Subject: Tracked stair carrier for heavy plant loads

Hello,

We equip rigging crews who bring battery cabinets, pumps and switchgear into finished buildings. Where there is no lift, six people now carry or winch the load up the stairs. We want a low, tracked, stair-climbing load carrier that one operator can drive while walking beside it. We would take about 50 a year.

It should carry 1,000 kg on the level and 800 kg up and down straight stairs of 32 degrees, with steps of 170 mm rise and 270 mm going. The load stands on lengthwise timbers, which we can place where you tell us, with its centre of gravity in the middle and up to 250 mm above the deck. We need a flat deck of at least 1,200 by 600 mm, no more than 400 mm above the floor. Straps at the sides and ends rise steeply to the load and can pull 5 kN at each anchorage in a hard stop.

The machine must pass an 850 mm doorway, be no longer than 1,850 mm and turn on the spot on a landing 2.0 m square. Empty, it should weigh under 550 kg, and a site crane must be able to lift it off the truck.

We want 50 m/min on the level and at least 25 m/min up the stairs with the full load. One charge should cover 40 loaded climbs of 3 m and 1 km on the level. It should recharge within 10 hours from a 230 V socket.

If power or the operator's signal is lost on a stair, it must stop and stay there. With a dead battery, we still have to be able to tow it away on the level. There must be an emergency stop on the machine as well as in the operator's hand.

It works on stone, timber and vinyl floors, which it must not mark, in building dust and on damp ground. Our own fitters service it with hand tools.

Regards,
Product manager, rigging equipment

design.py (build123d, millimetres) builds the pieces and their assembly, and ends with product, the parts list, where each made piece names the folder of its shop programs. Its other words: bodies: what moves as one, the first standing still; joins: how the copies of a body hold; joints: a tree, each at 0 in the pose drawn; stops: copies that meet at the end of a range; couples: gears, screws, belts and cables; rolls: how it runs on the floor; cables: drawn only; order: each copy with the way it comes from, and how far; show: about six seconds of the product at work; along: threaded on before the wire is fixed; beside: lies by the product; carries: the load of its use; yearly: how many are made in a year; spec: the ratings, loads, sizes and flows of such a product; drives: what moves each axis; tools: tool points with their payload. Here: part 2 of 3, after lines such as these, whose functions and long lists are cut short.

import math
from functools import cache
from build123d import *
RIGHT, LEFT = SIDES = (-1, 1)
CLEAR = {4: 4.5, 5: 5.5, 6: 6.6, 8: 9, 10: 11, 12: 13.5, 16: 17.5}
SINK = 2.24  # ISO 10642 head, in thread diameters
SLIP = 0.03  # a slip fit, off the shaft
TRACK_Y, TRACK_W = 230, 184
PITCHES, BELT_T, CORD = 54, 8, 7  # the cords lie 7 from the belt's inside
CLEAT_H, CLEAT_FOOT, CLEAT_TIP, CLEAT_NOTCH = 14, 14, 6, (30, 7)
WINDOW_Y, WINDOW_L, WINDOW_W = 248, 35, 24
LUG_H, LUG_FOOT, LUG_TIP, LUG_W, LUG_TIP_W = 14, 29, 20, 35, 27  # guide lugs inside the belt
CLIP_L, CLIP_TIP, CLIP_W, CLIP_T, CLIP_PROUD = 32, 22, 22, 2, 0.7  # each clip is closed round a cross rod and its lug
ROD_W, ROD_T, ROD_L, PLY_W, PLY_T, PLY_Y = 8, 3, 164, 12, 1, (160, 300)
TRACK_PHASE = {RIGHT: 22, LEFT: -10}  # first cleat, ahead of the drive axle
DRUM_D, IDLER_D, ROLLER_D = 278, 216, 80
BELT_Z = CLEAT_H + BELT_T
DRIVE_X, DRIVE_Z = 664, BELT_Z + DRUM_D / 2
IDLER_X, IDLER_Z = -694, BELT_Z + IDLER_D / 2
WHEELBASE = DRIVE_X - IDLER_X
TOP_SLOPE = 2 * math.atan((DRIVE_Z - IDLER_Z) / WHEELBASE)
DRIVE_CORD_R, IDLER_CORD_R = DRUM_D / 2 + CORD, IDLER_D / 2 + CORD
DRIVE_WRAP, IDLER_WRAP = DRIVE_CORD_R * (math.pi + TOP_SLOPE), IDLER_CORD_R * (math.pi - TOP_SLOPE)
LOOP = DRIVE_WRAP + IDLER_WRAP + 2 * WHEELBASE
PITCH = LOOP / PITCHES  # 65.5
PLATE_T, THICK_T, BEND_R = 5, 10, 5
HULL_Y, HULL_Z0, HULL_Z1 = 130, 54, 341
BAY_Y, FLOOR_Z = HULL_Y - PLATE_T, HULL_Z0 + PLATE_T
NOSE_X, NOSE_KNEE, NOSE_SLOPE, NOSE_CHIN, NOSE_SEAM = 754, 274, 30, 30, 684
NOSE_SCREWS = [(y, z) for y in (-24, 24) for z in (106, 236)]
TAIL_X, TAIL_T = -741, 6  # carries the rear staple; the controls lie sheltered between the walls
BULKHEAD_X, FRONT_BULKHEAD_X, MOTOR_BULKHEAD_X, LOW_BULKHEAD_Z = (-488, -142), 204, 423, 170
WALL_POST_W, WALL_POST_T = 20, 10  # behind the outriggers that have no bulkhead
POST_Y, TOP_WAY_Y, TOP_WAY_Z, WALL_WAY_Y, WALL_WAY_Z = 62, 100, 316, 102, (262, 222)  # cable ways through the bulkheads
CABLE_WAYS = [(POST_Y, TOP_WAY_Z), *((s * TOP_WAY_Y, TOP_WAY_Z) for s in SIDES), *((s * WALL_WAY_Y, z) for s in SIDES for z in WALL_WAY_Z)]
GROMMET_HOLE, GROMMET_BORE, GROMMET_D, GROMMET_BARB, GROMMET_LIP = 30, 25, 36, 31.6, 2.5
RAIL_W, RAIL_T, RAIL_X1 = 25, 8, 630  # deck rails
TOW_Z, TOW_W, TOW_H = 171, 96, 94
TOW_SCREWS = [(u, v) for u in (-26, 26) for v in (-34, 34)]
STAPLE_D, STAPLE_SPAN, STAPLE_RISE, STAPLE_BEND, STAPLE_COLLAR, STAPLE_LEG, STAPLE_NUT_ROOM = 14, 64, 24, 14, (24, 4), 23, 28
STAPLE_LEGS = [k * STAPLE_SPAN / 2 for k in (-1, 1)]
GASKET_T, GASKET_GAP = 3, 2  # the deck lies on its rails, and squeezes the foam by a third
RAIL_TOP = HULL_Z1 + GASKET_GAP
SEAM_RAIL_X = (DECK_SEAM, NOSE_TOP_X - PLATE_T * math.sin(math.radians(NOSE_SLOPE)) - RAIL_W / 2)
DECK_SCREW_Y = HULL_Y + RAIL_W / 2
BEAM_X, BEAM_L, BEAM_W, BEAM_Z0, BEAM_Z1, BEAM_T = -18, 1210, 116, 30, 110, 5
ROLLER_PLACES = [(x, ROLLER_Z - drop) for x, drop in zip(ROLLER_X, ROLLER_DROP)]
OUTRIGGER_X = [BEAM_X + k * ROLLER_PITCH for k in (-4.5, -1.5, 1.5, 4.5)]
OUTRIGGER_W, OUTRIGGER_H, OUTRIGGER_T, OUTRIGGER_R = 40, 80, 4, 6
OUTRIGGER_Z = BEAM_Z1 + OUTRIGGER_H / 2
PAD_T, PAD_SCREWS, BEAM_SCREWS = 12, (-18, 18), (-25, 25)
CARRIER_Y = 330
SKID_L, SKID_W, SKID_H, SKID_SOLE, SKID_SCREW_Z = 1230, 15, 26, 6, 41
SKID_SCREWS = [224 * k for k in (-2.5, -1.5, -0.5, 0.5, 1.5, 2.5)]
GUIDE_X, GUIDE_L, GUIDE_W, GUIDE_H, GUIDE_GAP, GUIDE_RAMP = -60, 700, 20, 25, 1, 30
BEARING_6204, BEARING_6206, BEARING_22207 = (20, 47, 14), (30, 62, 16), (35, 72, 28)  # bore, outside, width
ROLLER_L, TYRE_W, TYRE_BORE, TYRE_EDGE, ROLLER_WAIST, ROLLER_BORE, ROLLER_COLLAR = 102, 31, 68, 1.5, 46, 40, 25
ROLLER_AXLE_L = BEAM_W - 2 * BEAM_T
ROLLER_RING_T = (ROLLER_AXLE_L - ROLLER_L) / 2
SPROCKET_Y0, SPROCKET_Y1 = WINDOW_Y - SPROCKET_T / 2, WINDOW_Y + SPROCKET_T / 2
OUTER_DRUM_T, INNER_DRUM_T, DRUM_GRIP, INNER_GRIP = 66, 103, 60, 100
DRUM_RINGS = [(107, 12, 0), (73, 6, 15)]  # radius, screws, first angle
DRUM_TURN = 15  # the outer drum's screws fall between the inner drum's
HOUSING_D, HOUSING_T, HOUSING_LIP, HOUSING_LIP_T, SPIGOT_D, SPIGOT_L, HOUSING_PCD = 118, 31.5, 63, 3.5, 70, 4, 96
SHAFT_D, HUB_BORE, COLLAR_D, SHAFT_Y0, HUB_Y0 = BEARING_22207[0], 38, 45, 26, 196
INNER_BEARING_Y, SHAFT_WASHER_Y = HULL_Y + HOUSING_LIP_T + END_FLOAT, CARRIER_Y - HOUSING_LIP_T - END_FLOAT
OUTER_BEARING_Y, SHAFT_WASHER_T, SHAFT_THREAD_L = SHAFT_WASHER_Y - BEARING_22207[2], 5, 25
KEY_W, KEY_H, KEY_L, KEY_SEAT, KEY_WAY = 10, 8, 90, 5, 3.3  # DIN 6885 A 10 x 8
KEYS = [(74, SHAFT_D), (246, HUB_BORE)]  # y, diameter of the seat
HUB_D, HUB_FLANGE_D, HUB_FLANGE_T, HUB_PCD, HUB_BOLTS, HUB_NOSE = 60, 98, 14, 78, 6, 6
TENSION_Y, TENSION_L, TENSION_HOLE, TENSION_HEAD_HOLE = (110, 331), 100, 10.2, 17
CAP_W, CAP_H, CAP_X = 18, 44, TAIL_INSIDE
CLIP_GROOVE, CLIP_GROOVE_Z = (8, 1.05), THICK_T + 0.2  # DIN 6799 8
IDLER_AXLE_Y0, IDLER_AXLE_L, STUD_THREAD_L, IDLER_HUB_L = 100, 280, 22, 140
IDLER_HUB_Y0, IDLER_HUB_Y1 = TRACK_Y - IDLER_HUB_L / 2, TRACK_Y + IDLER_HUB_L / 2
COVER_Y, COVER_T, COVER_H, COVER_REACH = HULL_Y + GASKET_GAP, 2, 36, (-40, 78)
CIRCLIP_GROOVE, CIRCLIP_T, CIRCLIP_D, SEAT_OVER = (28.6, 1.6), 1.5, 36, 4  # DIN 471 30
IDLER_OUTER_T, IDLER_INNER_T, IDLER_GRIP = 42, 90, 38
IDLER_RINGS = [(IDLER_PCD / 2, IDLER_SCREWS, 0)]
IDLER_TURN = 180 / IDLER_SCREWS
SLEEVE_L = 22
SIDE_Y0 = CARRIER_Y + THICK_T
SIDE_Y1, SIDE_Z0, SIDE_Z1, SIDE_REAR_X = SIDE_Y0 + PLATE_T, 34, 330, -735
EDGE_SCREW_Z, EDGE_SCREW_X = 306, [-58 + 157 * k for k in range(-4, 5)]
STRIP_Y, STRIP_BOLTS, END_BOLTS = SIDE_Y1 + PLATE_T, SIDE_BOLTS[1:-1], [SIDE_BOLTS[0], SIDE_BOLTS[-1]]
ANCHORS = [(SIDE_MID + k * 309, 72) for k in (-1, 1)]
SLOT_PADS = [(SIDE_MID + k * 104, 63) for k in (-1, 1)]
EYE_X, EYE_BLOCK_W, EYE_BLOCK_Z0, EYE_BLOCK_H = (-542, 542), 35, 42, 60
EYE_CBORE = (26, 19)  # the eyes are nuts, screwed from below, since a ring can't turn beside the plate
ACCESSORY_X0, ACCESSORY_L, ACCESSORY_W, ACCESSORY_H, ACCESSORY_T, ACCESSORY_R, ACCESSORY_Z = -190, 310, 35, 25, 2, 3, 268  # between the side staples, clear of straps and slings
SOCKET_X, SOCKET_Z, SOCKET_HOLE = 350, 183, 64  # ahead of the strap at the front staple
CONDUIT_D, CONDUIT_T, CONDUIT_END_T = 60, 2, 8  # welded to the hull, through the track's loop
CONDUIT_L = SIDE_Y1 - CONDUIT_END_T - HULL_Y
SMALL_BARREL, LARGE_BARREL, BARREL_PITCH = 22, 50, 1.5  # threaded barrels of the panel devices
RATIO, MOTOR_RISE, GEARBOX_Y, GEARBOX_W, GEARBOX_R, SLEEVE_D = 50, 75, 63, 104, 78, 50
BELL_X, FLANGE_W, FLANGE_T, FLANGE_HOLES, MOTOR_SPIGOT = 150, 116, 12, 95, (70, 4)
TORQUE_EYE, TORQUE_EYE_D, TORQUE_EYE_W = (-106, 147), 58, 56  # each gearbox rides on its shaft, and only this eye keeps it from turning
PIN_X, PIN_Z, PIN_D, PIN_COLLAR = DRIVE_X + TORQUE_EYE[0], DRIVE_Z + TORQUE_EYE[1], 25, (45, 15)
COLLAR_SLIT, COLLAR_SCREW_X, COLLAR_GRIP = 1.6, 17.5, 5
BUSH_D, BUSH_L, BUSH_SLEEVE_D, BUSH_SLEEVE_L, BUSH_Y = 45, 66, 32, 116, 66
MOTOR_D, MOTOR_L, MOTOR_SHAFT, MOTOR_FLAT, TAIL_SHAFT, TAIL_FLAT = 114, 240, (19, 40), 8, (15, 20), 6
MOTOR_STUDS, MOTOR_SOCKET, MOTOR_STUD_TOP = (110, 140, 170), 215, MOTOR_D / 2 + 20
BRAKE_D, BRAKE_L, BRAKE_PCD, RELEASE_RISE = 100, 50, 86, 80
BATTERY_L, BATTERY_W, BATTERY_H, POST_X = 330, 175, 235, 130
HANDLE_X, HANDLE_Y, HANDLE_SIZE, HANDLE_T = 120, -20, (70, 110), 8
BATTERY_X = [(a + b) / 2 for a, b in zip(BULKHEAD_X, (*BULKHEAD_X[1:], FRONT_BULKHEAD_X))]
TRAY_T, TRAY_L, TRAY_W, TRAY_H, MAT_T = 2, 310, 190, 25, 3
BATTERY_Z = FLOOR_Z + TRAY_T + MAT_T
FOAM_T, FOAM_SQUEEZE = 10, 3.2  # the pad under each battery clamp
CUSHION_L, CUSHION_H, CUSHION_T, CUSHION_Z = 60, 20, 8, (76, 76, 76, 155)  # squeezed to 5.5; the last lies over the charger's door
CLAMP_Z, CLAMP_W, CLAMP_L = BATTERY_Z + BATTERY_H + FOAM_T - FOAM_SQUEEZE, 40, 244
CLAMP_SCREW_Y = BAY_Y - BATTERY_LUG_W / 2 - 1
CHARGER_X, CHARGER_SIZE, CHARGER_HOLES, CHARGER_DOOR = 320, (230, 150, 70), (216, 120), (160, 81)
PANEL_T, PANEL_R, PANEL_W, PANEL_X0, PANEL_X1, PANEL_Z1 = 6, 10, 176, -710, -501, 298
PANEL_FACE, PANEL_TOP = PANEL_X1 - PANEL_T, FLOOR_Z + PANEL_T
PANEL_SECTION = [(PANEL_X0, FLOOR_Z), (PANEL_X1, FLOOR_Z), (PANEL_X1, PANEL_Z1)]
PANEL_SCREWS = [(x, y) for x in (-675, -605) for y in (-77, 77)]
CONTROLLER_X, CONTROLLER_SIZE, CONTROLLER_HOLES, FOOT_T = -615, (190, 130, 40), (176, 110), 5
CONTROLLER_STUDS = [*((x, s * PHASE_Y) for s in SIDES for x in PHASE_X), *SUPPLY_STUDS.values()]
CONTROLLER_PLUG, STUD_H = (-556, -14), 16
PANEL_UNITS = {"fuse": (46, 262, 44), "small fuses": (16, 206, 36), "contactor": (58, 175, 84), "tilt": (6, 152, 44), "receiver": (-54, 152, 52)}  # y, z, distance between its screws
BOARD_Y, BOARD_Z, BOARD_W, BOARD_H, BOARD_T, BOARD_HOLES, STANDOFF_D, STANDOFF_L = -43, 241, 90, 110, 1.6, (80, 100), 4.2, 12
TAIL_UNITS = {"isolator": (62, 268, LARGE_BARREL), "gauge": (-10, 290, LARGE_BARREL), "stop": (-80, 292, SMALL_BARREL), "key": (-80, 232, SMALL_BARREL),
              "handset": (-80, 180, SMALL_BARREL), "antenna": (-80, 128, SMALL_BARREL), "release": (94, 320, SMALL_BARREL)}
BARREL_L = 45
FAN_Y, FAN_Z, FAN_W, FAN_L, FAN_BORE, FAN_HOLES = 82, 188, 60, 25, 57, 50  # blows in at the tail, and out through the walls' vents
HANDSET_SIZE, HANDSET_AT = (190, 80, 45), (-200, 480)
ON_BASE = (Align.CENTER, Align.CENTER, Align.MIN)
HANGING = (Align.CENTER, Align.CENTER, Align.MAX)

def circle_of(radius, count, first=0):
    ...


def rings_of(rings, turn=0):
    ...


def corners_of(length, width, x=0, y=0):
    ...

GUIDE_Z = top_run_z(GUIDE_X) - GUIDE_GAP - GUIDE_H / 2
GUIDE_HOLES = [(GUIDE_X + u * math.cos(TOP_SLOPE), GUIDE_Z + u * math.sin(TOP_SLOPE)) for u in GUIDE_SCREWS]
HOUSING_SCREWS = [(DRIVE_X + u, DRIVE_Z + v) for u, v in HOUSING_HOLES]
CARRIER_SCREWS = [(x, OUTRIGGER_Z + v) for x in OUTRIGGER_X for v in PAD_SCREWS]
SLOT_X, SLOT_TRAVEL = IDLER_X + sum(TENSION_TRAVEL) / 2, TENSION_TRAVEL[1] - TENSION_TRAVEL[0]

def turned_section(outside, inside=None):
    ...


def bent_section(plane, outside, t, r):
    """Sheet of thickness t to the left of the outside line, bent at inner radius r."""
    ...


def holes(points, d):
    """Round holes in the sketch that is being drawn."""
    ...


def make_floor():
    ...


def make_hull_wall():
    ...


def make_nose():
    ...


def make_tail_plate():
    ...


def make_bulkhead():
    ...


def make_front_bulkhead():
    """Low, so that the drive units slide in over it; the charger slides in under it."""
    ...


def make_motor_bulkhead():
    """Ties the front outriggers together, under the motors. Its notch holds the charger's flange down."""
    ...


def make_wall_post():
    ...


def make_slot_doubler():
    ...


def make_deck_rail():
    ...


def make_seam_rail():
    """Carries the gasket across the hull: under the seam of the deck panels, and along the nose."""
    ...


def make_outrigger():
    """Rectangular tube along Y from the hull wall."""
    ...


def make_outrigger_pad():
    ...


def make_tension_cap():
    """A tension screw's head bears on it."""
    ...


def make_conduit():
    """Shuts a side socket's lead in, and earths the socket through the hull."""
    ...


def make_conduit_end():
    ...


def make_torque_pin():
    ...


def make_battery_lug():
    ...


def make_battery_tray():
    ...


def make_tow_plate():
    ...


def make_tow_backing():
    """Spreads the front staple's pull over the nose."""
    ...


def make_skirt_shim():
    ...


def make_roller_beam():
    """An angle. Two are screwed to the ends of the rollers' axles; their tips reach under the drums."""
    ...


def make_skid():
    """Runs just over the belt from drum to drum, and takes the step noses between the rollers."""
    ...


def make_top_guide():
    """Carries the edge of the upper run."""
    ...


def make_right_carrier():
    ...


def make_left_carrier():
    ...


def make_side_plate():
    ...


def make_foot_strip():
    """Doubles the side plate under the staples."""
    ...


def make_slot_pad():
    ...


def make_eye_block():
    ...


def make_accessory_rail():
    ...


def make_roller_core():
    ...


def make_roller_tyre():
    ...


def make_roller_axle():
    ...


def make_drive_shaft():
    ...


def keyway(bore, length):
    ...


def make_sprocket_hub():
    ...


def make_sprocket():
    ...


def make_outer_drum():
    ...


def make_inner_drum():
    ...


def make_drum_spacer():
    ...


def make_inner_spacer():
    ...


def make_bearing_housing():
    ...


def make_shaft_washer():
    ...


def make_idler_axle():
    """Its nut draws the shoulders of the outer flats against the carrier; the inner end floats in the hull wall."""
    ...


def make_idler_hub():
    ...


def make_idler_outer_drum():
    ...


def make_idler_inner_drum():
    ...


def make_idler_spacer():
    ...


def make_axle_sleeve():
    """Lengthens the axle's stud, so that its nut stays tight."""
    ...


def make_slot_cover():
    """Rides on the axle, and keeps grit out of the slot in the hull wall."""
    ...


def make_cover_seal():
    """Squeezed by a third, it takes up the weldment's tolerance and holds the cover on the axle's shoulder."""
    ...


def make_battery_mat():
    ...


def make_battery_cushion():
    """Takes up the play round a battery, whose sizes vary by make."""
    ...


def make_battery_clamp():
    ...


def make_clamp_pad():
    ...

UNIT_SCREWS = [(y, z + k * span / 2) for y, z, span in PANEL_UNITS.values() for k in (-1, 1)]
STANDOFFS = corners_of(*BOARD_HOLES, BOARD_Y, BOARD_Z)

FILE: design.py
def make_electrical_panel():
    """Its base leads the controller's heat into the floor."""
    with BuildPart() as panel:
        extrude(bent_section(Plane.XZ, PANEL_SECTION, PANEL_T, PANEL_R), amount=PANEL_W / 2, both=True)
        with BuildSketch(Plane.XY.offset(FLOOR_Z)):
            with Locations(*PANEL_SCREWS):
                Circle(CLEAR[5] / 2)
            with Locations(*corners_of(*CONTROLLER_HOLES, CONTROLLER_X)):
                Circle(4 / 2)
        extrude(amount=PANEL_T, mode=Mode.SUBTRACT)
        with BuildSketch(Plane.YZ.offset(PANEL_FACE)):
            with Locations(*UNIT_SCREWS):
                Circle(4 / 2)
            with Locations(*STANDOFFS):
                Circle(STANDOFF_D / 2)
        extrude(amount=PANEL_T, mode=Mode.SUBTRACT)
    return panel.part


def make_interface_board():
    with BuildPart() as board:
        with BuildSketch():
            Rectangle(BOARD_W, BOARD_H)
            holes(corners_of(*BOARD_HOLES), 3.2)
        extrude(amount=BOARD_T)
    return board.part


# Tracks, bought

def on_loop(s):
    """The belt's inside, s along the cords from under the drive axle; Z points out of the loop."""
    s %= LOOP
    if s < DRIVE_WRAP + WHEELBASE:
        centre, r, turn, run = (DRIVE_X, 0, DRIVE_Z), DRUM_D / 2, min(s, DRIVE_WRAP) / DRIVE_CORD_R, max(s - DRIVE_WRAP, 0)
    else:
        s -= DRIVE_WRAP + WHEELBASE
        centre, r, turn, run = (IDLER_X, 0, IDLER_Z), IDLER_D / 2, math.pi + TOP_SLOPE + min(s, IDLER_WRAP) / IDLER_CORD_R, max(s - IDLER_WRAP, 0)
    return Pos(centre) * Rot(0, 180 - math.degrees(turn), 0) * Pos(-run, 0, r)


def links(side, shift=0):
    """A place at each pitch, on the line of the windows."""
    return [Pos(0, side * WINDOW_Y, 0) * on_loop(TRACK_PHASE[side] + (k + shift) * PITCH) for k in range(PITCHES)]


def loop_outline(lift):
    a, b, c, d, e, f = ((on_loop(s) * Pos(0, 0, lift)).position for s in (0, DRIVE_WRAP / 2, DRIVE_WRAP, DRIVE_WRAP + WHEELBASE, LOOP - WHEELBASE - IDLER_WRAP / 2, LOOP - WHEELBASE))
    a, b, c, d, e, f = ((p.X, p.Z) for p in (a, b, c, d, e, f))
    with BuildSketch(Plane.XZ) as sketch:
        with BuildLine():
            ThreePointArc(a, b, c)
            Line(c, d)
            ThreePointArc(d, e, f)
            Line(f, a)
        make_face()
    return sketch.sketch


def rib(foot, tip, z0, z1, width):
    with BuildPart() as bar:
        with BuildSketch(Plane.XZ):
            Polygon((-foot / 2, z0), (foot / 2, z0), (tip / 2, z1), (-tip / 2, z1), align=None)
        extrude(amount=width / 2, both=True)
    return bar.part


@cache
def track_core(side):
    """The belt's steel: cords round the loop, a cross rod in each bar, and round the bar a clip, on whose flanks the sprocket's teeth bear."""
    flank = [(CLIP_TIP / 2, -LUG_H), (CLIP_L / 2, 0), (CLIP_L / 2, BELT_T + CLIP_PROUD)]
    with BuildPart() as link:
        with BuildSketch(Plane.XZ):
            Polygon(*flank, *((-x, z) for x, z in flank[::-1]), align=None)
            offset(amount=-CLIP_T, kind=Kind.INTERSECTION, mode=Mode.SUBTRACT)
        extrude(amount=CLIP_W / 2, both=True)
        with Locations((0, side * (TRACK_Y - WINDOW_Y), CORD)):
            Box(ROD_W, ROD_L, ROD_T, align=HANGING)
    with BuildPart() as core:
        for y in PLY_Y:
            extrude(Pos(0, side * y, 0) * loop_outline(CORD + PLY_T / 2), amount=PLY_W / 2, both=True)
            extrude(Pos(0, side * y, 0) * loop_outline(CORD - PLY_T / 2), amount=PLY_W / 2, both=True, mode=Mode.SUBTRACT)
        with Locations(*links(side)):
            add(link.part)
    return core.part


def track(side):
    with BuildPart() as cleat:
        with Locations((0, side * (TRACK_Y - WINDOW_Y), 0)):
            add(rib(CLEAT_FOOT, CLEAT_TIP, BELT_T - 1, BELT_Z, TRACK_W))
        with Locations((0, 0, BELT_Z)):
            Box(CLEAT_FOOT, *CLEAT_NOTCH, align=HANGING, mode=Mode.SUBTRACT)
    with BuildPart() as lug:
        add(rib(LUG_FOOT, LUG_TIP, 1, -LUG_H, LUG_W))
        with Locations(Rot(0, 0, 90)):
            add(rib(LUG_W, LUG_TIP_W, 1, -LUG_H, LUG_FOOT), mode=Mode.INTERSECT)
    middle = Pos(0, side * TRACK_Y, 0)
    with BuildPart() as belt:
        extrude(middle * loop_outline(BELT_T), amount=TRACK_W / 2, both=True)
        extrude(middle * loop_outline(0), amount=TRACK_W / 2, both=True, mode=Mode.SUBTRACT)
        with Locations(*links(side)):
            add(cleat.part)
            add(lug.part)
        add(track_core(side), mode=Mode.SUBTRACT)
        with Locations(*links(side, 0.5)):
            Box(WINDOW_L, WINDOW_W, 3 * BELT_T, mode=Mode.SUBTRACT)
    return belt.part


def make_right_track():
    return track(RIGHT)


def make_left_track():
    return track(LEFT)


def make_right_track_core():
    return track_core(RIGHT)


def make_left_track_core():
    return track_core(LEFT)


# Drive units, bought. The gearbox has its output along Y; motor, input shaft and brake lie along Z, with the motor's face at z = 0.

MOTOR_FRAME = Pos(-BELL_X, 0, MOTOR_RISE) * Rot(0, -90, 0)
MOTOR_SCREWS = corners_of(FLANGE_HOLES, FLANGE_HOLES)
BRAKE_SCREWS = circle_of(BRAKE_PCD / 2, 3, 60)
INPUT = [(30, 50), (24, 90), (28, 112)]
WHEEL_R, WHEEL_W, AIR = 70, 32, 0.05


def rod(steps, z0=0, mode=Mode.ADD, grow=0):
    """Stacks cylinders, each a diameter and the z that it reaches, in the part that is being built."""
    for d, z1 in steps:
        with Locations((0, 0, (z0 + z1) / 2)):
            Cylinder(d / 2 + grow, abs(z1 - z0) + 2 * grow, mode=mode)
        z0 = z1


def flatted(d, flat, grow=0):
    with BuildSketch() as sketch:
        Circle(d / 2 + grow)
        with Locations((flat + grow, 0)):
            Rectangle(d, d, align=(Align.MIN, Align.CENTER), mode=Mode.SUBTRACT)
    return sketch.sketch


def make_gearbox_case():
    eye = Pos(TORQUE_EYE[0], 0, TORQUE_EYE[1]) * Rot(90, 0, 0)
    with BuildPart() as case:
        with Locations(Rot(90, 0, 0)):
            Cylinder(GEARBOX_R, WHEEL_W + 12)
            Cylinder(58, GEARBOX_W - 20)
            Cylinder(SLEEVE_D / 2 + 11, GEARBOX_W)
            with PolarLocations(GEARBOX_R - 16, 8, 22.5):
                Box(16, 5, GEARBOX_W - 30)
        with BuildSketch(Plane(MOTOR_FRAME)):
            RectangleRounded(FLANGE_W, FLANGE_W, 10)
            holes(MOTOR_SCREWS, 8)
        extrude(amount=-FLANGE_T)
        with Locations(eye):
            Cylinder(TORQUE_EYE_D / 2, TORQUE_EYE_W)
            Box(TORQUE_EYE_D, TORQUE_EYE[1] - MOTOR_RISE, TORQUE_EYE_W - 8, align=(Align.CENTER, Align.MAX, Align.CENTER))
        with Locations(MOTOR_FRAME):
            rod([(96, -80), (80, -170)], -FLANGE_T)
            rod([(MOTOR_SPIGOT[0] + 2 * AIR, -MOTOR_SPIGOT[1] - 1)], mode=Mode.SUBTRACT)
            rod([(d, -z) for d, z in INPUT], mode=Mode.SUBTRACT, grow=AIR)
        with Locations((0, 0, MOTOR_RISE + 38)):
            Cylinder(8, 10, align=ON_BASE)  # oil plug
        with Locations(eye):
            Hole(BUSH_D / 2)
        with Locations(Rot(90, 0, 0)):
            Cylinder(WHEEL_R + 3, WHEEL_W + 2, mode=Mode.SUBTRACT)
            Cylinder(SLEEVE_D / 2 + 8 + AIR, GEARBOX_W - 40 + 2 * AIR, mode=Mode.SUBTRACT)
            Hole(SLEEVE_D / 2 + AIR)
    return case.part


def make_gearbox_output():
    """The output wheel on its hollow shaft, bored 35 H7 with a DIN 6885 keyway."""
    with BuildPart() as wheel:
        Cylinder(SLEEVE_D / 2, GEARBOX_W - 2)
        Cylinder(SLEEVE_D / 2 + 8, GEARBOX_W - 40)
        Cylinder(WHEEL_R, WHEEL_W)
        Hole(SHAFT_D / 2)
        with Locations((0, 0, -GEARBOX_W / 2)):
            keyway(SHAFT_D, GEARBOX_W)
    return wheel.part


def make_gearbox_input():
    with BuildPart() as pinion:
        rod([(d, -z) for d, z in INPUT], -MOTOR_SPIGOT[1] - 2)
        extrude(flatted(MOTOR_SHAFT[0], MOTOR_FLAT, SLIP / 2), amount=-MOTOR_SHAFT[1] - 2, mode=Mode.SUBTRACT)
    return pinion.part


ARMATURE = [(20, 20), (26, 35), (64, 190), (26, 215), (20, MOTOR_L)]


def make_motor_stator():
    with BuildPart() as stator:
        with BuildSketch():
            RectangleRounded(FLANGE_W, FLANGE_W, 10)
            holes(MOTOR_SCREWS, CLEAR[8])
        extrude(amount=FLANGE_T)
        rod([(MOTOR_SPIGOT[0], 0), (MOTOR_D - 6, 30), (MOTOR_D, 195), (MOTOR_D - 4, MOTOR_L)], -MOTOR_SPIGOT[1])
        with Locations(*(Pos(0, 0, z) * Rot(0, 90, 0) for z in MOTOR_STUDS)):
            rod([(18, MOTOR_STUD_TOP - 14), (8, MOTOR_STUD_TOP)], MOTOR_D / 2 - 8)
        with Locations((MOTOR_D / 2 - 8, 0, MOTOR_SOCKET)):  # socket of encoder and thermal sensor
            Box(24, 18, 18, align=(Align.MIN, Align.CENTER, Align.CENTER))
        rod(ARMATURE, -MOTOR_SPIGOT[1], Mode.SUBTRACT, AIR)
        rod([(66, 192)], 36, Mode.SUBTRACT)
        with Locations(*((x, y, MOTOR_L) for x, y in BRAKE_SCREWS)):
            Hole(5 / 2, 14)
    return stator.part


def make_motor_rotor():
    with BuildPart() as rotor:
        rod(ARMATURE, -MOTOR_SPIGOT[1])
        extrude(flatted(MOTOR_SHAFT[0], MOTOR_FLAT), amount=-MOTOR_SHAFT[1])
        extrude(Pos(0, 0, MOTOR_L) * flatted(TAIL_SHAFT[0], TAIL_FLAT), amount=TAIL_SHAFT[1])
    return rotor.part


BRAKE_DISC = (72, 5, 15)  # diameter, from z, to z
BRAKE_HUB_FOOT = (19, 1)  # stands on the shaft's shoulder, and keeps the hub off the motor's end shield


def make_brake_body():
    d, z0, z1 = BRAKE_DISC
    with BuildPart() as brake:
        Cylinder(BRAKE_D / 2, BRAKE_L, align=ON_BASE)
        chamfer(brake.edges().sort_by(Axis.Z)[-1], 1.5)
        with Locations((BRAKE_D / 2 - 2, 0, z1), (BRAKE_D / 2 - 2, 0, BRAKE_L - 6)):  # hand-release lever, and the stop of its cable's sheath
            Box(RELEASE_RISE - BRAKE_D / 2 + 10, 16, 6, align=(Align.MIN, Align.CENTER, Align.CENTER))
        with Locations((RELEASE_RISE, 0, 0)):
            rod([(2, BRAKE_L - 6), (8, BRAKE_L)], z1)
        rod([(d, z1)], z0, Mode.SUBTRACT, 2 * AIR)
        rod([(28, TAIL_SHAFT[1] + 5)], mode=Mode.SUBTRACT)
        with Locations(*BRAKE_SCREWS):
            Hole(CLEAR[5] / 2)
    return brake.part


def make_brake_disc():
    d, z0, z1 = BRAKE_DISC
    with BuildPart() as disc:
        rod([BRAKE_HUB_FOOT, (26, z0), (d, z1), (26, TAIL_SHAFT[1])])
        extrude(flatted(TAIL_SHAFT[0], TAIL_FLAT, SLIP / 2), amount=TAIL_SHAFT[1], mode=Mode.SUBTRACT)
    return disc.part


# Electrical units, bought

def make_battery():
    """With its two handles folded down."""
    with BuildPart() as battery:
        with BuildSketch():
            RectangleRounded(BATTERY_L, BATTERY_W, 8)
        extrude(amount=BATTERY_H)
        handles = [(k * HANDLE_X, HANDLE_Y) for k in (-1, 1)]
        with BuildSketch(Plane.XY.offset(BATTERY_H)) as wells:  # room for the fingers
            with Locations(*handles):
                RectangleRounded(HANDLE_SIZE[0] - 2 * HANDLE_T, HANDLE_SIZE[1] - 2 * HANDLE_T, 6)
        extrude(amount=-10, mode=Mode.SUBTRACT)
        with BuildSketch(Plane.XY.offset(BATTERY_H)):
            with Locations(*handles):
                RectangleRounded(*HANDLE_SIZE, 6 + HANDLE_T)
            add(wells.sketch_local, mode=Mode.SUBTRACT)
        extrude(amount=HANDLE_T)
        with Locations(*((k * POST_X, POST_Y, BATTERY_H) for k in (-1, 1))):
            rod([(22, 10), (8, 27)])
        with Locations(*((k * 52, y, BATTERY_H) for y in (-50, -20, 10) for k in (-1, 1))):
            Cylinder(10, 3, align=ON_BASE)
    return battery.part


def finned_case(size, screws, screw):
    length, width, height = size
    with BuildPart() as case:
        with BuildSketch():
            RectangleRounded(length, width, 4)
            holes(corners_of(*screws), CLEAR[screw])
        extrude(amount=FOOT_T)
        Box(length - 30, width, height, align=ON_BASE)
        with Locations(*((0, s * width / 2, z) for s in SIDES for z in range(12, height - 4, 8))):
            Box(length - 30, 16, 4, mode=Mode.SUBTRACT)
    return case.part


def make_charger():
    return finned_case(CHARGER_SIZE, CHARGER_HOLES, 5)


def make_controller():
    height = CONTROLLER_SIZE[2]
    with BuildPart() as controller:
        add(finned_case(CONTROLLER_SIZE, CONTROLLER_HOLES, 4))
        with Locations(*((x - CONTROLLER_X, y, height) for x, y in CONTROLLER_STUDS)):
            rod([(16, 3), (8, STUD_H)])
        with Locations((CONTROLLER_PLUG[0] - CONTROLLER_X, CONTROLLER_PLUG[1], height)):
            Box(14, 40, STUD_H, align=ON_BASE)
    return controller.part


def eared_case(unit, width, height, depth):
    span = PANEL_UNITS[unit][2]
    with BuildPart() as case:
        with BuildSketch():
            RectangleRounded(min(width, 24), span + 12, 4)
            holes([(0, k * span / 2) for k in (-1, 1)], CLEAR[4])
        extrude(amount=FOOT_T)
        with BuildSketch():
            RectangleRounded(width, height, 3)
        extrude(amount=depth)
    return case.part


FUSE_STUDS, FUSE_TOP, CONTACTOR_STUDS, CONTACTOR_TOP, ISOLATOR_STUDS, SENSOR_TOP, HOLDER_TOP = 25, 36, 14, 86, 13, 24, 40


def make_main_fuse():
    with BuildPart() as fuse:
        add(eared_case("fuse", 76, 30, 18))
        with Locations((-FUSE_STUDS, 0), (FUSE_STUDS, 0)):
            rod([(16, 22), (8, FUSE_TOP)], 18)
        with Locations((0, 0, 18)):
            Box(28, 18, 11, align=ON_BASE)
    return fuse.part


def make_fuse_holder():
    return eared_case("small fuses", 24, 22, HOLDER_TOP)


def make_contactor():
    with BuildPart() as contactor:
        add(eared_case("contactor", 56, 66, 42))
        rod([(54, CONTACTOR_TOP - STUD_H)], 42)
        with Locations((-CONTACTOR_STUDS, 0), (CONTACTOR_STUDS, 0)):
            rod([(8, CONTACTOR_TOP)], 42)
    return contactor.part


def make_tilt_sensor():
    return eared_case("tilt", 28, 34, SENSOR_TOP)


def make_receiver():
    return eared_case("receiver", 62, 42, SENSOR_TOP)


def panel_device(barrel, head):
    """A threaded barrel behind z = 0, and the head in front of it."""
    with BuildPart() as device:
        rod([(barrel, 0), *head], -BARREL_L)
        fillet(device.edges().filter_by(GeomType.CIRCLE).sort_by(Axis.Z)[-1], 1.5)
    return device.part


def make_stop_button():
    return panel_device(SMALL_BARREL, [(30, 6), (20, 12), (40, 25)])


def make_key_switch():
    with BuildPart() as switch:
        add(panel_device(SMALL_BARREL, [(30, 8)]))
        Box(2.5, 18, 25, align=ON_BASE)
    return switch.part


def make_handset_socket():
    return panel_device(SMALL_BARREL, [(32, 3), (26, 16)])


def make_antenna():
    return panel_device(SMALL_BARREL, [(38, 4), (34, 22)])


def make_release_handle():
    """Pulled, it lifts both brakes through two Bowden cables; let go, it springs back."""
    with BuildPart() as handle:
        add(panel_device(SMALL_BARREL, [(28, 4), (10, 19)]))
        with Locations(Pos(0, 0, 19) * Rot(0, 90, 0)):
            Cylinder(6, 50)
    return handle.part


def make_fan():
    """With its finger guard at z = 0."""
    with BuildPart() as fan:
        with BuildSketch():
            RectangleRounded(FAN_W, FAN_W, 4)
            holes([(0, 0)], FAN_BORE)
            holes(corners_of(FAN_HOLES, FAN_HOLES), CLEAR[4])
        extrude(amount=FAN_L)
        with BuildSketch():
            for d in (44, 31):
                Circle(d / 2 + 1)
                Circle(d / 2 - 1, mode=Mode.SUBTRACT)
            for angle in (45, 135):
                Rectangle(FAN_W, 2, rotation=angle)
        extrude(amount=2)
        Cylinder(11, FAN_L - 2, align=ON_BASE)
        with Locations((0, 0, FAN_L / 2 + 1)):
            with PolarLocations(18, 7):
                Box(18, 1.5, 16, rotation=(35, 0, 0))
    return fan.part


def make_handset():
    length, _, height = HANDSET_SIZE
    with BuildPart() as handset:
        Box(*HANDSET_SIZE, align=ON_BASE)
        fillet(handset.edges(), 12)
        with Locations((length / 6, 0, height)):  # joystick
            rod([(36, 5), (10, 24), (20, 38)])
        with Locations((-length / 3.5, 0, height)):  # stop button
            rod([(18, 8), (32, 18)])
        with Locations((-length / 16, -20, height), (-length / 16, 20, height)):  # enable and start
            rod([(14, 4)])
    return handset.part


def make_charge_gauge():
    with BuildPart() as gauge:
        add(panel_device(LARGE_BARREL, [(58, 6)]))
        with Locations((0, 0, 6)):
            Box(36, 12, 2, mode=Mode.SUBTRACT)
    return gauge.part


def make_isolator():
    with BuildPart() as isolator:
        add(panel_device(LARGE_BARREL, [(66, 4), (46, 12)]))
        Box(12, 54, 25, align=ON_BASE)
        with Locations((-ISOLATOR_STUDS, 0), (ISOLATOR_STUDS, 0)):
            rod([(10, -BARREL_L - STUD_H)], -BARREL_L)
    return isolator.part

def make_side_socket():
    """With its weather cap on."""
    with BuildPart() as socket:
        add(panel_device(SMALL_BARREL, [(CONDUIT_D, 4), (58, 14)]))
        with Locations((0, 0, 14)):
            Cylinder(17, 5, mode=Mode.SUBTRACT)
    return socket.part


def make_panel_nut(barrel):
    with BuildPart() as nut:
        with BuildSketch():
            RegularPolygon(barrel / 2 + 4, 8, major_radius=False)
            Circle(barrel / 2, mode=Mode.SUBTRACT)
        extrude(amount=6)
    return nut.part


COLLAR_SEAT = Pos(COLLAR_SCREW_X, -COLLAR_GRIP, PIN_COLLAR[1] / 2) * Rot(90, 0, 0)


def make_pin_collar():
    """Slit on one side; its screw draws it shut."""
    d, width = PIN_COLLAR
    with BuildPart() as collar:
        add(make_ring(PIN_D, d, width))
        Box(d, COLLAR_SLIT, width, align=(Align.MIN, Align.CENTER, Align.MIN), mode=Mode.SUBTRACT)
        with Locations(COLLAR_SEAT):
            rod([(5, -d)], mode=Mode.SUBTRACT)
            rod([(CLEAR[5], 0), (9, d)], -COLLAR_GRIP, Mode.SUBTRACT)
    return collar.part


def make_grommet():
    with BuildPart() as grommet:
        rod([(GROMMET_BARB, 0), (GROMMET_HOLE, PLATE_T), (GROMMET_D, PLATE_T + GROMMET_LIP)], -GROMMET_LIP)
        Hole(GROMMET_BORE / 2)
    return grommet.part


# Standard parts

CAP_HEAD = {4: (7, 3), 5: (8.5, 4), 6: (10, 5), 8: (13, 6), 10: (16, 8), 16: (24, 14)}  # ISO 4762: head, key
BUTTON_HEAD = {3: (5.6, 2.4, 2), 5: (9.5, 2.75, 3), 8: (14, 4.4, 5), 10: (17.5, 5.5, 6)}  # ISO 7380, and ISO 7045 in M3: head, height, key
SUNK_KEY = {5: 3, 6: 4, 10: 6}  # ISO 10642
NUT_M12 = (18, 10.8)  # ISO 4032: flats, height
EYE_NUT = (35, 63, 35, 62, 14)  # DIN 582 M16: collar, ring, hole, height, thread
WASHER = {5: (5.3, 10, 1), 6: (6.4, 12, 1.6), 8: (8.4, 16, 1.6), 10: (10.5, 20, 2)}  # ISO 7089: bore, outside, thickness
WELD_NUT_W, WELD_NUT_H = 14, 6.5  # DIN 928 M8
RACES = {BEARING_6204: 28.6, BEARING_6206: 42, BEARING_22207: 50}  # where inner and outer ring meet


def socket(z, key, depth):
    with BuildSketch(Plane.XY.offset(z)) as sketch:
        RegularPolygon(key / 2, 6, major_radius=False)
    extrude(sketch.sketch, amount=-depth, mode=Mode.SUBTRACT)


@cache
def make_cap_screw(d, length):
    head, key = CAP_HEAD[d]
    with BuildPart() as screw:
        rod([(d, 0), (head, d)], -length)
        chamfer(screw.edges().sort_by(Axis.Z)[-1], d / 12)
        socket(d, key, 0.55 * d)
    return screw.part


@cache
def make_button_screw(d, length):
    head, height, key = BUTTON_HEAD[d]
    with BuildPart() as screw:
        with BuildSketch(Plane.XZ):
            with BuildLine():
                Polyline((0.7 * key, height), (0, height), (0, -length), (d / 2, -length), (d / 2, 0), (head / 2, 0), (head / 2, 0.15 * height))
                RadiusArc((0.7 * key, height), (head / 2, 0.15 * height), 0.6 * head)
            make_face()
        revolve(axis=Axis.Z)
        socket(height, key, 0.6 * height)
    return screw.part


@cache
def make_sunk_screw(d, length):
    with BuildPart() as screw:
        with BuildSketch(Plane.XZ):
            Polygon((0, 0), (0, -length), (d / 2, -length), (d / 2, -(SINK - 1) * d / 2), (SINK * d / 2, 0), align=None)
        revolve(axis=Axis.Z)
        socket(0, SUNK_KEY[d], 0.4 * d)
    return screw.part


def make_tension_screw():
    d, width = CLIP_GROOVE
    with BuildPart() as screw:
        add(make_cap_screw(10, TENSION_L))
        with Locations((0, 0, -CLIP_GROOVE_Z - width)):
            add(make_ring(d, 12, width), mode=Mode.SUBTRACT)
    return screw.part


def open_ring(bore, d, t, gap):
    """A retaining clip, open toward X."""
    with BuildPart() as clip:
        add(make_ring(bore, d, t))
        Box(d, gap, t, align=(Align.MIN, Align.CENTER, Align.MIN), mode=Mode.SUBTRACT)
    return clip.part


def make_nut():
    flats, height = NUT_M12
    with BuildPart() as nut:
        with BuildSketch():
            RegularPolygon(flats / 2, 6, major_radius=False)
            Circle(12 / 2, mode=Mode.SUBTRACT)
        extrude(amount=height)
    return nut.part


def make_weld_nut():
    with BuildPart() as nut:
        Box(WELD_NUT_W, WELD_NUT_W, WELD_NUT_H, align=ON_BASE)
        Hole(8 / 2)
    return nut.part


@cache
def make_ring(bore, d, t):
    """A washer, a shim or a standoff."""
    with BuildPart() as ring:
        Cylinder(d / 2, t, align=ON_BASE)
        Hole(bore / 2)
    return ring.part


@cache
def make_bearing_ring(size, outer):
    bore, d, width = size
    race, gap = RACES[size] / 2, AIR * outer
    with BuildPart() as ring:
        revolve(turned_section([(d, width)], [(2 * race + AIR, width)]) if outer else turned_section([(2 * race, width)], [(bore, width)]), Axis.Z)
        with BuildSketch(Plane.XZ):  # the balls or rollers
            with Locations((race, width / 2)):
                Rectangle(width / 3 + 2 * gap, width / 2 + 2 * gap)
        revolve(axis=Axis.Z, mode=Mode.SUBTRACT if outer else Mode.ADD)
    return ring.part


def make_eye_nut():
    collar, ring, hole, height, thread = EYE_NUT
    with BuildPart() as eye:
        Cone(collar / 2, collar / 2 - 4, thread, align=ON_BASE)
        with Locations(Pos(0, 0, height - ring / 2) * Rot(90, 0, 0) * Rot(0, 0, 90)):
            Torus((ring + hole) / 4, (ring - hole) / 4 - 0.3)
        with Locations((0, 0, thread + 2)):
            Cylinder(16 / 2, ring, align=HANGING, mode=Mode.SUBTRACT)
    return eye.part


def make_staple():
    """A U-bolt whose collars stand on z = 0."""
    a, b = STAPLE_LEGS
    with BuildPart() as staple:
        with BuildLine(Plane.XZ):
            FilletPolyline((a, 0), (a, STAPLE_RISE), (b, STAPLE_RISE), (b, 0), radius=STAPLE_BEND)
        with BuildSketch():
            with Locations((a, 0)):
                Circle(STAPLE_D / 2)
        sweep()
        with Locations((a, 0), (b, 0)):
            rod([(12, 0), STAPLE_COLLAR], -STAPLE_LEG)
    return staple.part


def make_key():
    with BuildPart() as key:
        with BuildSketch(Plane.YZ):
            SlotOverall(KEY_L, KEY_W, rotation=90)
        extrude(amount=KEY_H)
    return key.part


# Places

def outward(side, x, y, z):
    return Pos(x, side * y, z) * Rot(-90 * side, 0, 0)


def inward(side, x, y, z):
    return Pos(x, side * y, z) * Rot(90 * side, 0, 0)


def standing(side, y, t):
    """A plate that is drawn as seen from the right, with its inner face at y."""
    return Pos(0, side * y + (t if side == LEFT else 0), 0) * Rot(90, 0, 0)


def facing(side, x, y, z):
    """Upright, with its own Y pointing out."""
    return Pos(x, side * y, z) * Rot(0, 0, 90 - 90 * side)


def forward(x, y=0, z=0):
    return Location(Plane((x, y, z), x_dir=(0, 1, 0), z_dir=(1, 0, 0)))


def rearward(x, y=0, z=0):
    return Location(Plane((x, y, z), x_dir=(0, -1, 0), z_dir=(-1, 0, 0)))


def on_shaft(side, y):
    """Turned so that a gap of the sprocket, which lies over the key, meets the first lug."""
    return Pos(DRIVE_X, side * y, DRIVE_Z) * Rot(0, 90 - math.degrees(TRACK_PHASE[side] / DRIVE_CORD_R), 0) * Rot(-90 * side, 0, 0)


def on_idler(side, y):
    return outward(side, IDLER_X, y, IDLER_Z)


def gearbox(side):
    return Pos(DRIVE_X, side * GEARBOX_Y, DRIVE_Z)


def motor(side, z=0):
    return gearbox(side) * MOTOR_FRAME * Pos(0, 0, z)


def guide(side, y, way):
    """A top guide whose screw heads face out (way 1) or in (-1)."""
    return Pos(GUIDE_X, side * y, GUIDE_Z) * Rot(0, -math.degrees(TOP_SLOPE), 0) * Rot(0, 0, 90 + 90 * side * way) * Rot(180, 0, 0) * Pos(0, 0, -GUIDE_H / 2)


def on_panel(unit):
    return rearward(PANEL_FACE, *PANEL_UNITS[unit][:2])


def on_tail(unit, x=TAIL_X):
    return rearward(x, *TAIL_UNITS[unit][:2])


def screw_seats(place, grip, points, outer):
    """Under the heads of the screws of both sides' outer or inner drums."""
    return [(place(s, SPROCKET_Y1 + grip) if outer else place(s, SPROCKET_Y0 - grip) * FLIP) * Pos(p) for s in SIDES for p in points]


FLIP = Rot(180, 0, 0)
DRUM_SEATS, INNER_SEATS = screw_seats(on_shaft, DRUM_GRIP, rings_of(DRUM_RINGS, DRUM_TURN), True), screw_seats(on_shaft, INNER_GRIP, rings_of(DRUM_RINGS), False)
IDLER_SEATS = screw_seats(on_idler, IDLER_GRIP, rings_of(IDLER_RINGS, IDLER_TURN), True) + screw_seats(on_idler, IDLER_GRIP, rings_of(IDLER_RINGS), False)
BAY_ENDS = [(x + k * (BATTERY_X[1] - BATTERY_X[0] - PLATE_T) / 2, face) for x in BATTERY_X for k, face in ((-1, forward), (1, rearward))]
CUSHIONS = [face(x, 0, z) for (x, face), z in zip(BAY_ENDS, CUSHION_Z)] + [inward(s, x, TRAY_W / 2 - TRAY_T, BATTERY_Z + CUSHION_H / 2) for x in BATTERY_X for s in SIDES]
ENDS = (forward(NOSE_X, 0, TOW_Z), rearward(TAIL_X, 0, TOW_Z))
ROLLER_ENDS = [(s, x, z, k) for s in SIDES for x, z in ROLLER_PLACES for k in (-1, 1)]
STAPLES = [*(outward(s, x, STRIP_Y, z) for s in SIDES for x, z in ANCHORS), *(end * Pos(0, 0, THICK_T) for end in ENDS)]
TENSIONERS = [rearward(CAP_X, s * y, IDLER_Z) for s in SIDES for y in TENSION_Y]
CLIP_TURNS = [turn for s in SIDES for turn in (-90, 90 - 90 * s)]  # the inner clips go on from above, the outer ones from the side
ON_PIN = inward(RIGHT, PIN_X, PIN_COLLAR[1] / 2, PIN_Z)
EYES = [Pos(x, s * (SIDE_Y1 + EYE_BLOCK_W / 2), EYE_BLOCK_Z0) for s in SIDES for x in EYE_X]

if __name__ == "__main__":
    wall, bulkhead, doubler, rail, outrigger, pad, tension_cap = make_hull_wall(), make_bulkhead(), make_slot_doubler(), make_deck_rail(), make_outrigger(), make_outrigger_pad(), make_tension_cap()
    lug, tray, tow_plate, grommet, conduit, conduit_end = make_battery_lug(), make_battery_tray(), make_tow_plate(), make_grommet(), make_conduit(), make_conduit_end()
    beam, skid, top_guide, core, tyre, roller_axle = make_roller_beam(), make_skid(), make_top_guide(), make_roller_core(), make_roller_tyre(), make_roller_axle()
    side_plate, foot_strip, slot_pad, eye_block, accessory_rail, skirt_shim = make_side_plate(), make_foot_strip(), make_slot_pad(), make_eye_block(), make_accessory_rail(), make_skirt_shim()
    shaft, key, hub, sprocket, outer_drum, inner_drum = make_drive_shaft(), make_key(), make_sprocket_hub(), make_sprocket(), make_outer_drum(), make_inner_drum()
    housing, shaft_washer, drum_spacer, inner_spacer, idler_spacer = make_bearing_housing(), make_shaft_washer(), make_drum_spacer(), make_inner_spacer(), make_idler_spacer()
    idler_axle, idler_hub, idler_outer, idler_inner, slot_cover, axle_sleeve = make_idler_axle(), make_idler_hub(), make_idler_outer_drum(), make_idler_inner_drum(), make_slot_cover(), make_axle_sleeve()
    case, output, pinion, stator, rotor, brake, brake_disc = make_gearbox_case(), make_gearbox_output(), make_gearbox_input(), make_motor_stator(), make_motor_rotor(), make_brake_body(), make_brake_disc()
    battery, mat, cushion, clamp, clamp_pad = make_battery(), make_battery_mat(), make_battery_cushion(), make_battery_clamp(), make_clamp_pad()
    small_nut, large_nut, stop_button, seam_rail, wall_post = make_panel_nut(SMALL_BARREL), make_panel_nut(LARGE_BARREL), make_stop_button(), make_seam_rail(), make_wall_post()
    weld_nut, nut, eye_nut, staple, tension_screw, cover_seal = make_weld_nut(), make_nut(), make_eye_nut(), make_staple(), make_tension_screw(), make_cover_seal()
    circlip, e_clip = open_ring(CIRCLIP_GROOVE[0], CIRCLIP_D, CIRCLIP_T, 3), open_ring(CLIP_GROOVE[0], 16, 1, 6.5)
    washer_5, washer_6, washer_8, washer_10 = (make_ring(*size) for size in WASHER.values())

    assembly = Compound(children=[
        Pos(0, 0, HULL_Z0) * make_floor(),  # Floor-1
        *[standing(s, BAY_Y, PLATE_T) * wall for s in SIDES],  # Hull wall
        Pos(0, 0, 0) * make_nose(),  # Nose-1
        forward(TAIL_X) * make_tail_plate(),  # Tail plate-1
        *[forward(x - PLATE_T / 2) * bulkhead for x in BULKHEAD_X],  # Bulkhead
        forward(FRONT_BULKHEAD_X - PLATE_T / 2) * make_front_bulkhead(),  # Front bulkhead-1
        forward(MOTOR_BULKHEAD_X - PLATE_T / 2) * make_motor_bulkhead(),  # Motor bulkhead-1
        *[Pos(OUTRIGGER_X[2], s * (BAY_Y - WALL_POST_T / 2), FLOOR_Z) * wall_post for s in SIDES],  # Wall post
        *[inward(s, SLOT_X, BAY_Y, IDLER_Z) * doubler for s in SIDES],  # Slot doubler
        *[Pos(0, s * DECK_SCREW_Y, RAIL_TOP - RAIL_T / 2) * rail for s in SIDES],  # Deck rail
        *[Pos(x, 0, HULL_Z1 - RAIL_T / 2) * seam_rail for x in SEAM_RAIL_X],  # Seam rail
        *[facing(s, x, HULL_Y, OUTRIGGER_Z) * outrigger for s in SIDES for x in OUTRIGGER_X],  # Outrigger
        *[inward(s, x, CARRIER_Y, OUTRIGGER_Z) * pad for s in SIDES for x in OUTRIGGER_X],  # Outrigger pad
        *[place * FLIP * tension_cap for place in TENSIONERS],  # Tension cap
        *[inward(s, SOCKET_X, HULL_Y, SOCKET_Z) * conduit for s in SIDES],  # Conduit
        *[outward(s, SOCKET_X, HULL_Y + CONDUIT_L, SOCKET_Z) * conduit_end for s in SIDES],  # Conduit end
        *[facing(-s, x, -BAY_Y, CLAMP_Z - THICK_T) * lug for s in SIDES for x in BATTERY_X],  # Battery lug
        *[Pos(x, 0, FLOOR_Z) * tray for x in BATTERY_X],  # Battery tray
        *[forward(x - PLATE_T / 2, y, z) * grommet for x in BULKHEAD_X for y, z in CABLE_WAYS],  # Grommet
        *[inward(s, SOCKET_X, HULL_Y, SOCKET_Z) * grommet for s in SIDES],  # Grommet
        *[ENDS[1] * Pos(u, v, -TAIL_T) * FLIP * weld_nut for u, v in TOW_SCREWS],  # Weld nut
        *[inward(s, x, BAY_Y, z) * weld_nut for s in SIDES for x, z in HOUSING_SCREWS],  # Weld nut
        *[Pos(x, s * WINDOW_Y + v, BEAM_Z1 + OUTRIGGER_T) * weld_nut for s in SIDES for x in OUTRIGGER_X for v in BEAM_SCREWS],  # Weld nut
        *[inward(s, x, SIDE_Y0, EDGE_SCREW_Z) * weld_nut for s in SIDES for x in EDGE_SCREW_X],  # Weld nut
        *[end * tow_plate for end in ENDS],  # Tow plate
        *[end * Pos(u, v, THICK_T) * make_button_screw(8, 25) for end in ENDS for u, v in TOW_SCREWS],  # Tow screw
        ENDS[0] * Pos(0, 0, -PLATE_T - THICK_T) * make_tow_backing(),  # Tow backing-1
        *[forward(NOSE_X, y, z) * washer_10 for y, z in NOSE_SCREWS],  # Nose washer
        *[forward(NOSE_X + WASHER[10][2], y, z) * make_button_screw(10, 16) for y, z in NOSE_SCREWS],  # Nose screw
        *[place * staple for place in STAPLES],  # Lashing staple
        *[place * Pos(u, 0, -THICK_T) * FLIP * Rot(0, 0, 30) * nut for place in STAPLES for u in STAPLE_LEGS],  # Staple nut

        *[gearbox(s) * case for s in SIDES],  # Gearbox case
        *[on_shaft(s, GEARBOX_Y) * output for s in SIDES],  # Gearbox output
        *[motor(s) * pinion for s in SIDES],  # Gearbox input
        *[motor(s) * stator for s in SIDES],  # Motor stator
        *[motor(s) * rotor for s in SIDES],  # Motor rotor
        *[motor(s, FLANGE_T) * Pos(p) * make_cap_screw(8, 25) for s in SIDES for p in MOTOR_SCREWS],  # Motor screw
        *[motor(s, MOTOR_L) * brake for s in SIDES],  # Brake body
        *[motor(s, MOTOR_L) * brake_disc for s in SIDES],  # Brake disc
        *[motor(s, MOTOR_L + BRAKE_L) * Pos(p) * make_cap_screw(5, 60) for s in SIDES for p in BRAKE_SCREWS],  # Brake screw
        *[outward(s, PIN_X, BUSH_Y - BUSH_L / 2, PIN_Z) * make_ring(BUSH_SLEEVE_D, BUSH_D, BUSH_L) for s in SIDES],  # Torque bush
        *[outward(s, PIN_X, BUSH_Y - BUSH_SLEEVE_L / 2, PIN_Z) * make_ring(PIN_D + 2 * AIR, BUSH_SLEEVE_D, BUSH_SLEEVE_L) for s in SIDES],  # Bush sleeve
        inward(RIGHT, PIN_X, HULL_Y, PIN_Z) * make_torque_pin(),  # Torque pin-1
        ON_PIN * make_pin_collar(),  # Pin collar-1
        ON_PIN * COLLAR_SEAT * make_cap_screw(5, 16),  # Collar screw-1

        *[on_shaft(s, SHAFT_Y0) * shaft for s in SIDES],  # Drive shaft
        *[on_shaft(s, y) * Pos(d / 2 - KEY_SEAT, 0, 0) * key for s in SIDES for y, d in KEYS],  # Key
        *[place * housing for s in SIDES for place in (outward(s, DRIVE_X, HULL_Y - SPIGOT_L, DRIVE_Z), inward(s, DRIVE_X, CARRIER_Y + SPIGOT_L, DRIVE_Z))],  # Bearing housing
        *[on_shaft(s, y) * make_bearing_ring(BEARING_22207, False) for s in SIDES for y in (INNER_BEARING_Y, OUTER_BEARING_Y)],  # Drive bearing inner
        *[on_shaft(s, y) * make_bearing_ring(BEARING_22207, True) for s in SIDES for y in (INNER_BEARING_Y, OUTER_BEARING_Y)],  # Drive bearing outer
        *[outward(s, x, HULL_Y + HOUSING_T, z) * make_cap_screw(8, 45) for s in SIDES for x, z in HOUSING_SCREWS],  # Wall screw
        *[inward(s, x, CARRIER_Y - HOUSING_T, z) * make_cap_screw(8, 40) for s in SIDES for x, z in HOUSING_SCREWS],  # Housing screw
        *[on_shaft(s, HUB_Y0) * hub for s in SIDES],  # Sprocket hub
        *[on_shaft(s, SPROCKET_Y0) * sprocket for s in SIDES],  # Sprocket
        *[on_shaft(s, SPROCKET_Y1) * Pos(p) * make_cap_screw(10, 25) for s in SIDES for p in circle_of(HUB_PCD / 2, HUB_BOLTS)],  # Hub screw
        *[on_shaft(s, SPROCKET_Y1) * Rot(0, 0, DRUM_TURN) * outer_drum for s in SIDES],  # Outer drum
        *[on_shaft(s, SPROCKET_Y0) * FLIP * inner_drum for s in SIDES],  # Inner drum
        *[seat * drum_spacer for seat in DRUM_SEATS],  # Drum spacer
        *[seat * washer_6 for seat in DRUM_SEATS],  # Drum washer
        *[seat * Pos(0, 0, WASHER[6][2]) * make_cap_screw(6, 70) for seat in DRUM_SEATS],  # Drum screw
        *[seat * inner_spacer for seat in INNER_SEATS],  # Inner spacer
        *[seat * washer_6 for seat in INNER_SEATS],  # Inner washer
        *[seat * Pos(0, 0, WASHER[6][2]) * make_cap_screw(6, 110) for seat in INNER_SEATS],  # Inner screw
        *[on_shaft(s, SHAFT_WASHER_Y) * shaft_washer for s in SIDES],  # Shaft washer
        *[on_shaft(s, SHAFT_WASHER_Y + SHAFT_WASHER_T) * make_button_screw(10, 25) for s in SIDES],  # Shaft screw

        *[facing(s * k, BEAM_X, k * WINDOW_Y, 0) * beam for s in SIDES for k in (-1, 1)],  # Roller beam
        *[Pos(x, s * WINDOW_Y + v, BEAM_Z1 - BEAM_T) * FLIP * washer_8 for s in SIDES for x in OUTRIGGER_X for v in BEAM_SCREWS],  # Beam washer
        *[Pos(x, s * WINDOW_Y + v, BEAM_Z1 - BEAM_T - WASHER[8][2]) * FLIP * make_cap_screw(8, 20) for s in SIDES for x in OUTRIGGER_X for v in BEAM_SCREWS],  # Beam screw
        *[outward(s, x, WINDOW_Y - ROLLER_L / 2, z) * core for s in SIDES for x, z in ROLLER_PLACES],  # Roller core
        *[outward(s, x, WINDOW_Y - ROLLER_AXLE_L / 2, z) * roller_axle for s in SIDES for x, z in ROLLER_PLACES],  # Roller axle
        *[inward(s * k, x, k * WINDOW_Y + ROLLER_L / 2, z) * tyre for s, x, z, k in ROLLER_ENDS],  # Roller tyre
        *[inward(s * k, x, k * WINDOW_Y + ROLLER_L / 2, z) * make_bearing_ring(BEARING_6204, False) for s, x, z, k in ROLLER_ENDS],  # Roller bearing inner
        *[inward(s * k, x, k * WINDOW_Y + ROLLER_L / 2, z) * make_bearing_ring(BEARING_6204, True) for s, x, z, k in ROLLER_ENDS],  # Roller bearing outer
        *[outward(s * k, x, k * WINDOW_Y + ROLLER_L / 2, z) * make_ring(20.1, 28, ROLLER_RING_T) for s, x, z, k in ROLLER_ENDS],  # Roller ring
        *[outward(s * k, x, k * WINDOW_Y + BEAM_W / 2, z) * make_cap_screw(10, 20) for s, x, z, k in ROLLER_ENDS],  # Roller screw
        *[facing(s * k, BEAM_X, k * WINDOW_Y + BEAM_W / 2, BEAM_Z0 - SKID_SOLE) * skid for s in SIDES for k in (-1, 1)],  # Skid
        *[outward(s * k, BEAM_X + u, k * WINDOW_Y + BEAM_W / 2 + SKID_W, SKID_SCREW_Z) * make_sunk_screw(5, 20) for s in SIDES for k in (-1, 1) for u in SKID_SCREWS],  # Skid screw
        *[place * top_guide for s in SIDES for place in (guide(s, HULL_Y + GUIDE_W / 2, 1), guide(s, CARRIER_Y - GUIDE_W / 2, -1))],  # Top guide
        *[place(s, x, y, z) * make_sunk_screw(5, 25) for s in SIDES for place, y in ((outward, HULL_Y + GUIDE_W), (inward, CARRIER_Y - GUIDE_W)) for x, z in GUIDE_HOLES],  # Guide screw

        *[on_idler(s, IDLER_AXLE_Y0) * idler_axle for s in SIDES],  # Idler axle
        *[on_idler(s, IDLER_HUB_Y0) * idler_hub for s in SIDES],  # Idler hub
        *[on_idler(s, y) * make_bearing_ring(BEARING_6206, False) for s in SIDES for y in (IDLER_HUB_Y0, IDLER_HUB_Y1 - BEARING_6206[2])],  # Idler bearing inner
        *[on_idler(s, y) * make_bearing_ring(BEARING_6206, True) for s in SIDES for y in (IDLER_HUB_Y0, IDLER_HUB_Y1 - BEARING_6206[2])],  # Idler bearing outer
        *[on_idler(s, y) * circlip for s in SIDES for y in (IDLER_HUB_Y0 - CIRCLIP_T, IDLER_HUB_Y1)],  # Circlip
        *[on_idler(s, SPROCKET_Y1) * Rot(0, 0, IDLER_TURN) * idler_outer for s in SIDES],  # Idler outer drum
        *[on_idler(s, SPROCKET_Y0) * FLIP * idler_inner for s in SIDES],  # Idler inner drum
        *[seat * idler_spacer for seat in IDLER_SEATS],  # Idler spacer
        *[seat * washer_6 for seat in IDLER_SEATS],  # Idler washer
        *[seat * Pos(0, 0, WASHER[6][2]) * make_cap_screw(6, 50) for seat in IDLER_SEATS],  # Idler screw
        *[on_idler(s, COVER_Y) * slot_cover for s in SIDES],  # Slot cover
        *[on_idler(s, COVER_Y - GASKET_T) * cover_seal for s in SIDES],  # Cover seal
        *[on_idler(s, SIDE_Y1) * axle_sleeve for s in SIDES],  # Axle sleeve
        *[on_idler(s, SIDE_Y1 + SLEEVE_L) * nut for s in SIDES],  # Axle nut
        *[place * tension_screw for place in TENSIONERS],  # Tension screw
        *[place * Pos(0, 0, -CLIP_GROOVE_Z - 1) * Rot(0, 0, turn) * e_clip for place, turn in zip(TENSIONERS, CLIP_TURNS)],  # Tension clip

        Pos(0, 0, 0) * make_right_track(),  # Right track-1
        Pos(0, 0, 0) * make_left_track(),  # Left track-1
        Pos(0, 0, 0) * make_right_track_core(),  # Right track core-1
        Pos(0, 0, 0) * make_left_track_core(),  # Left track core-1

        standing(RIGHT, CARRIER_Y, THICK_T) * make_right_carrier(),  # Right carrier-1
        standing(LEFT, CARRIER_Y, THICK_T) * make_left_carrier(),  # Left carrier-1
        *[outward(s, x, SIDE_Y0, z) * make_sunk_screw(10, 25) for s in SIDES for x, z in CARRIER_SCREWS],  # Carrier screw
        *[standing(s, SIDE_Y0, PLATE_T) * side_plate for s in SIDES],  # Side plate
        *[standing(s, SIDE_Y1, PLATE_T) * foot_strip for s in SIDES],  # Foot strip
        *[outward(s, x, STRIP_Y, z) * slot_pad for s in SIDES for x, z in SLOT_PADS],  # Slot pad
        *[place * eye_block for place in EYES],  # Eye block
        *[place * Pos(0, 0, EYE_BLOCK_H) * eye_nut for place in EYES],  # Lifting eye
        *[place * Pos(0, 0, EYE_CBORE[1]) * FLIP * make_cap_screw(16, 55) for place in EYES],  # Eye screw
        *[outward(s, ACCESSORY_X0, SIDE_Y1 + ACCESSORY_W / 2, ACCESSORY_Z) * accessory_rail for s in SIDES],  # Accessory rail
        *[outward(s, x, y, z) * washer_10 for s in SIDES for y, bolts in ((SIDE_Y1, END_BOLTS), (STRIP_Y, STRIP_BOLTS)) for x, z in bolts],  # Side washer
        *[outward(s, x, SIDE_Y1 + WASHER[10][2], z) * make_button_screw(10, 20) for s in SIDES for x, z in END_BOLTS],  # Side screw
        *[outward(s, x, STRIP_Y + WASHER[10][2], z) * make_button_screw(10, 25) for s in SIDES for x, z in STRIP_BOLTS],  # Strip screw
        outward(RIGHT, SOCKET_X, SIDE_Y1, SOCKET_Z) * make_side_socket(),  # Mains inlet-1
        outward(LEFT, SOCKET_X, SIDE_Y1, SOCKET_Z) * stop_button,  # Stop button-2

        *[Pos(x, 0, FLOOR_Z + TRAY_T) * mat for x in BATTERY_X],  # Battery mat
        *[place * cushion for place in CUSHIONS],  # Battery cushion
        *[Pos(x, 0, BATTERY_Z) * battery for x in BATTERY_X],  # Battery
        *[Pos(x, 0, CLAMP_Z - FOAM_T) * clamp_pad for x in BATTERY_X],  # Clamp pad
        *[Pos(x, 0, CLAMP_Z) * clamp for x in BATTERY_X],  # Battery clamp
        *[Pos(x, s * CLAMP_SCREW_Y, CLAMP_Z + PLATE_T) * make_cap_screw(8, 16) for x in BATTERY_X for s in SIDES],  # Clamp screw
        Pos(CHARGER_X, 0, FLOOR_Z) * make_charger(),  # Charger-1
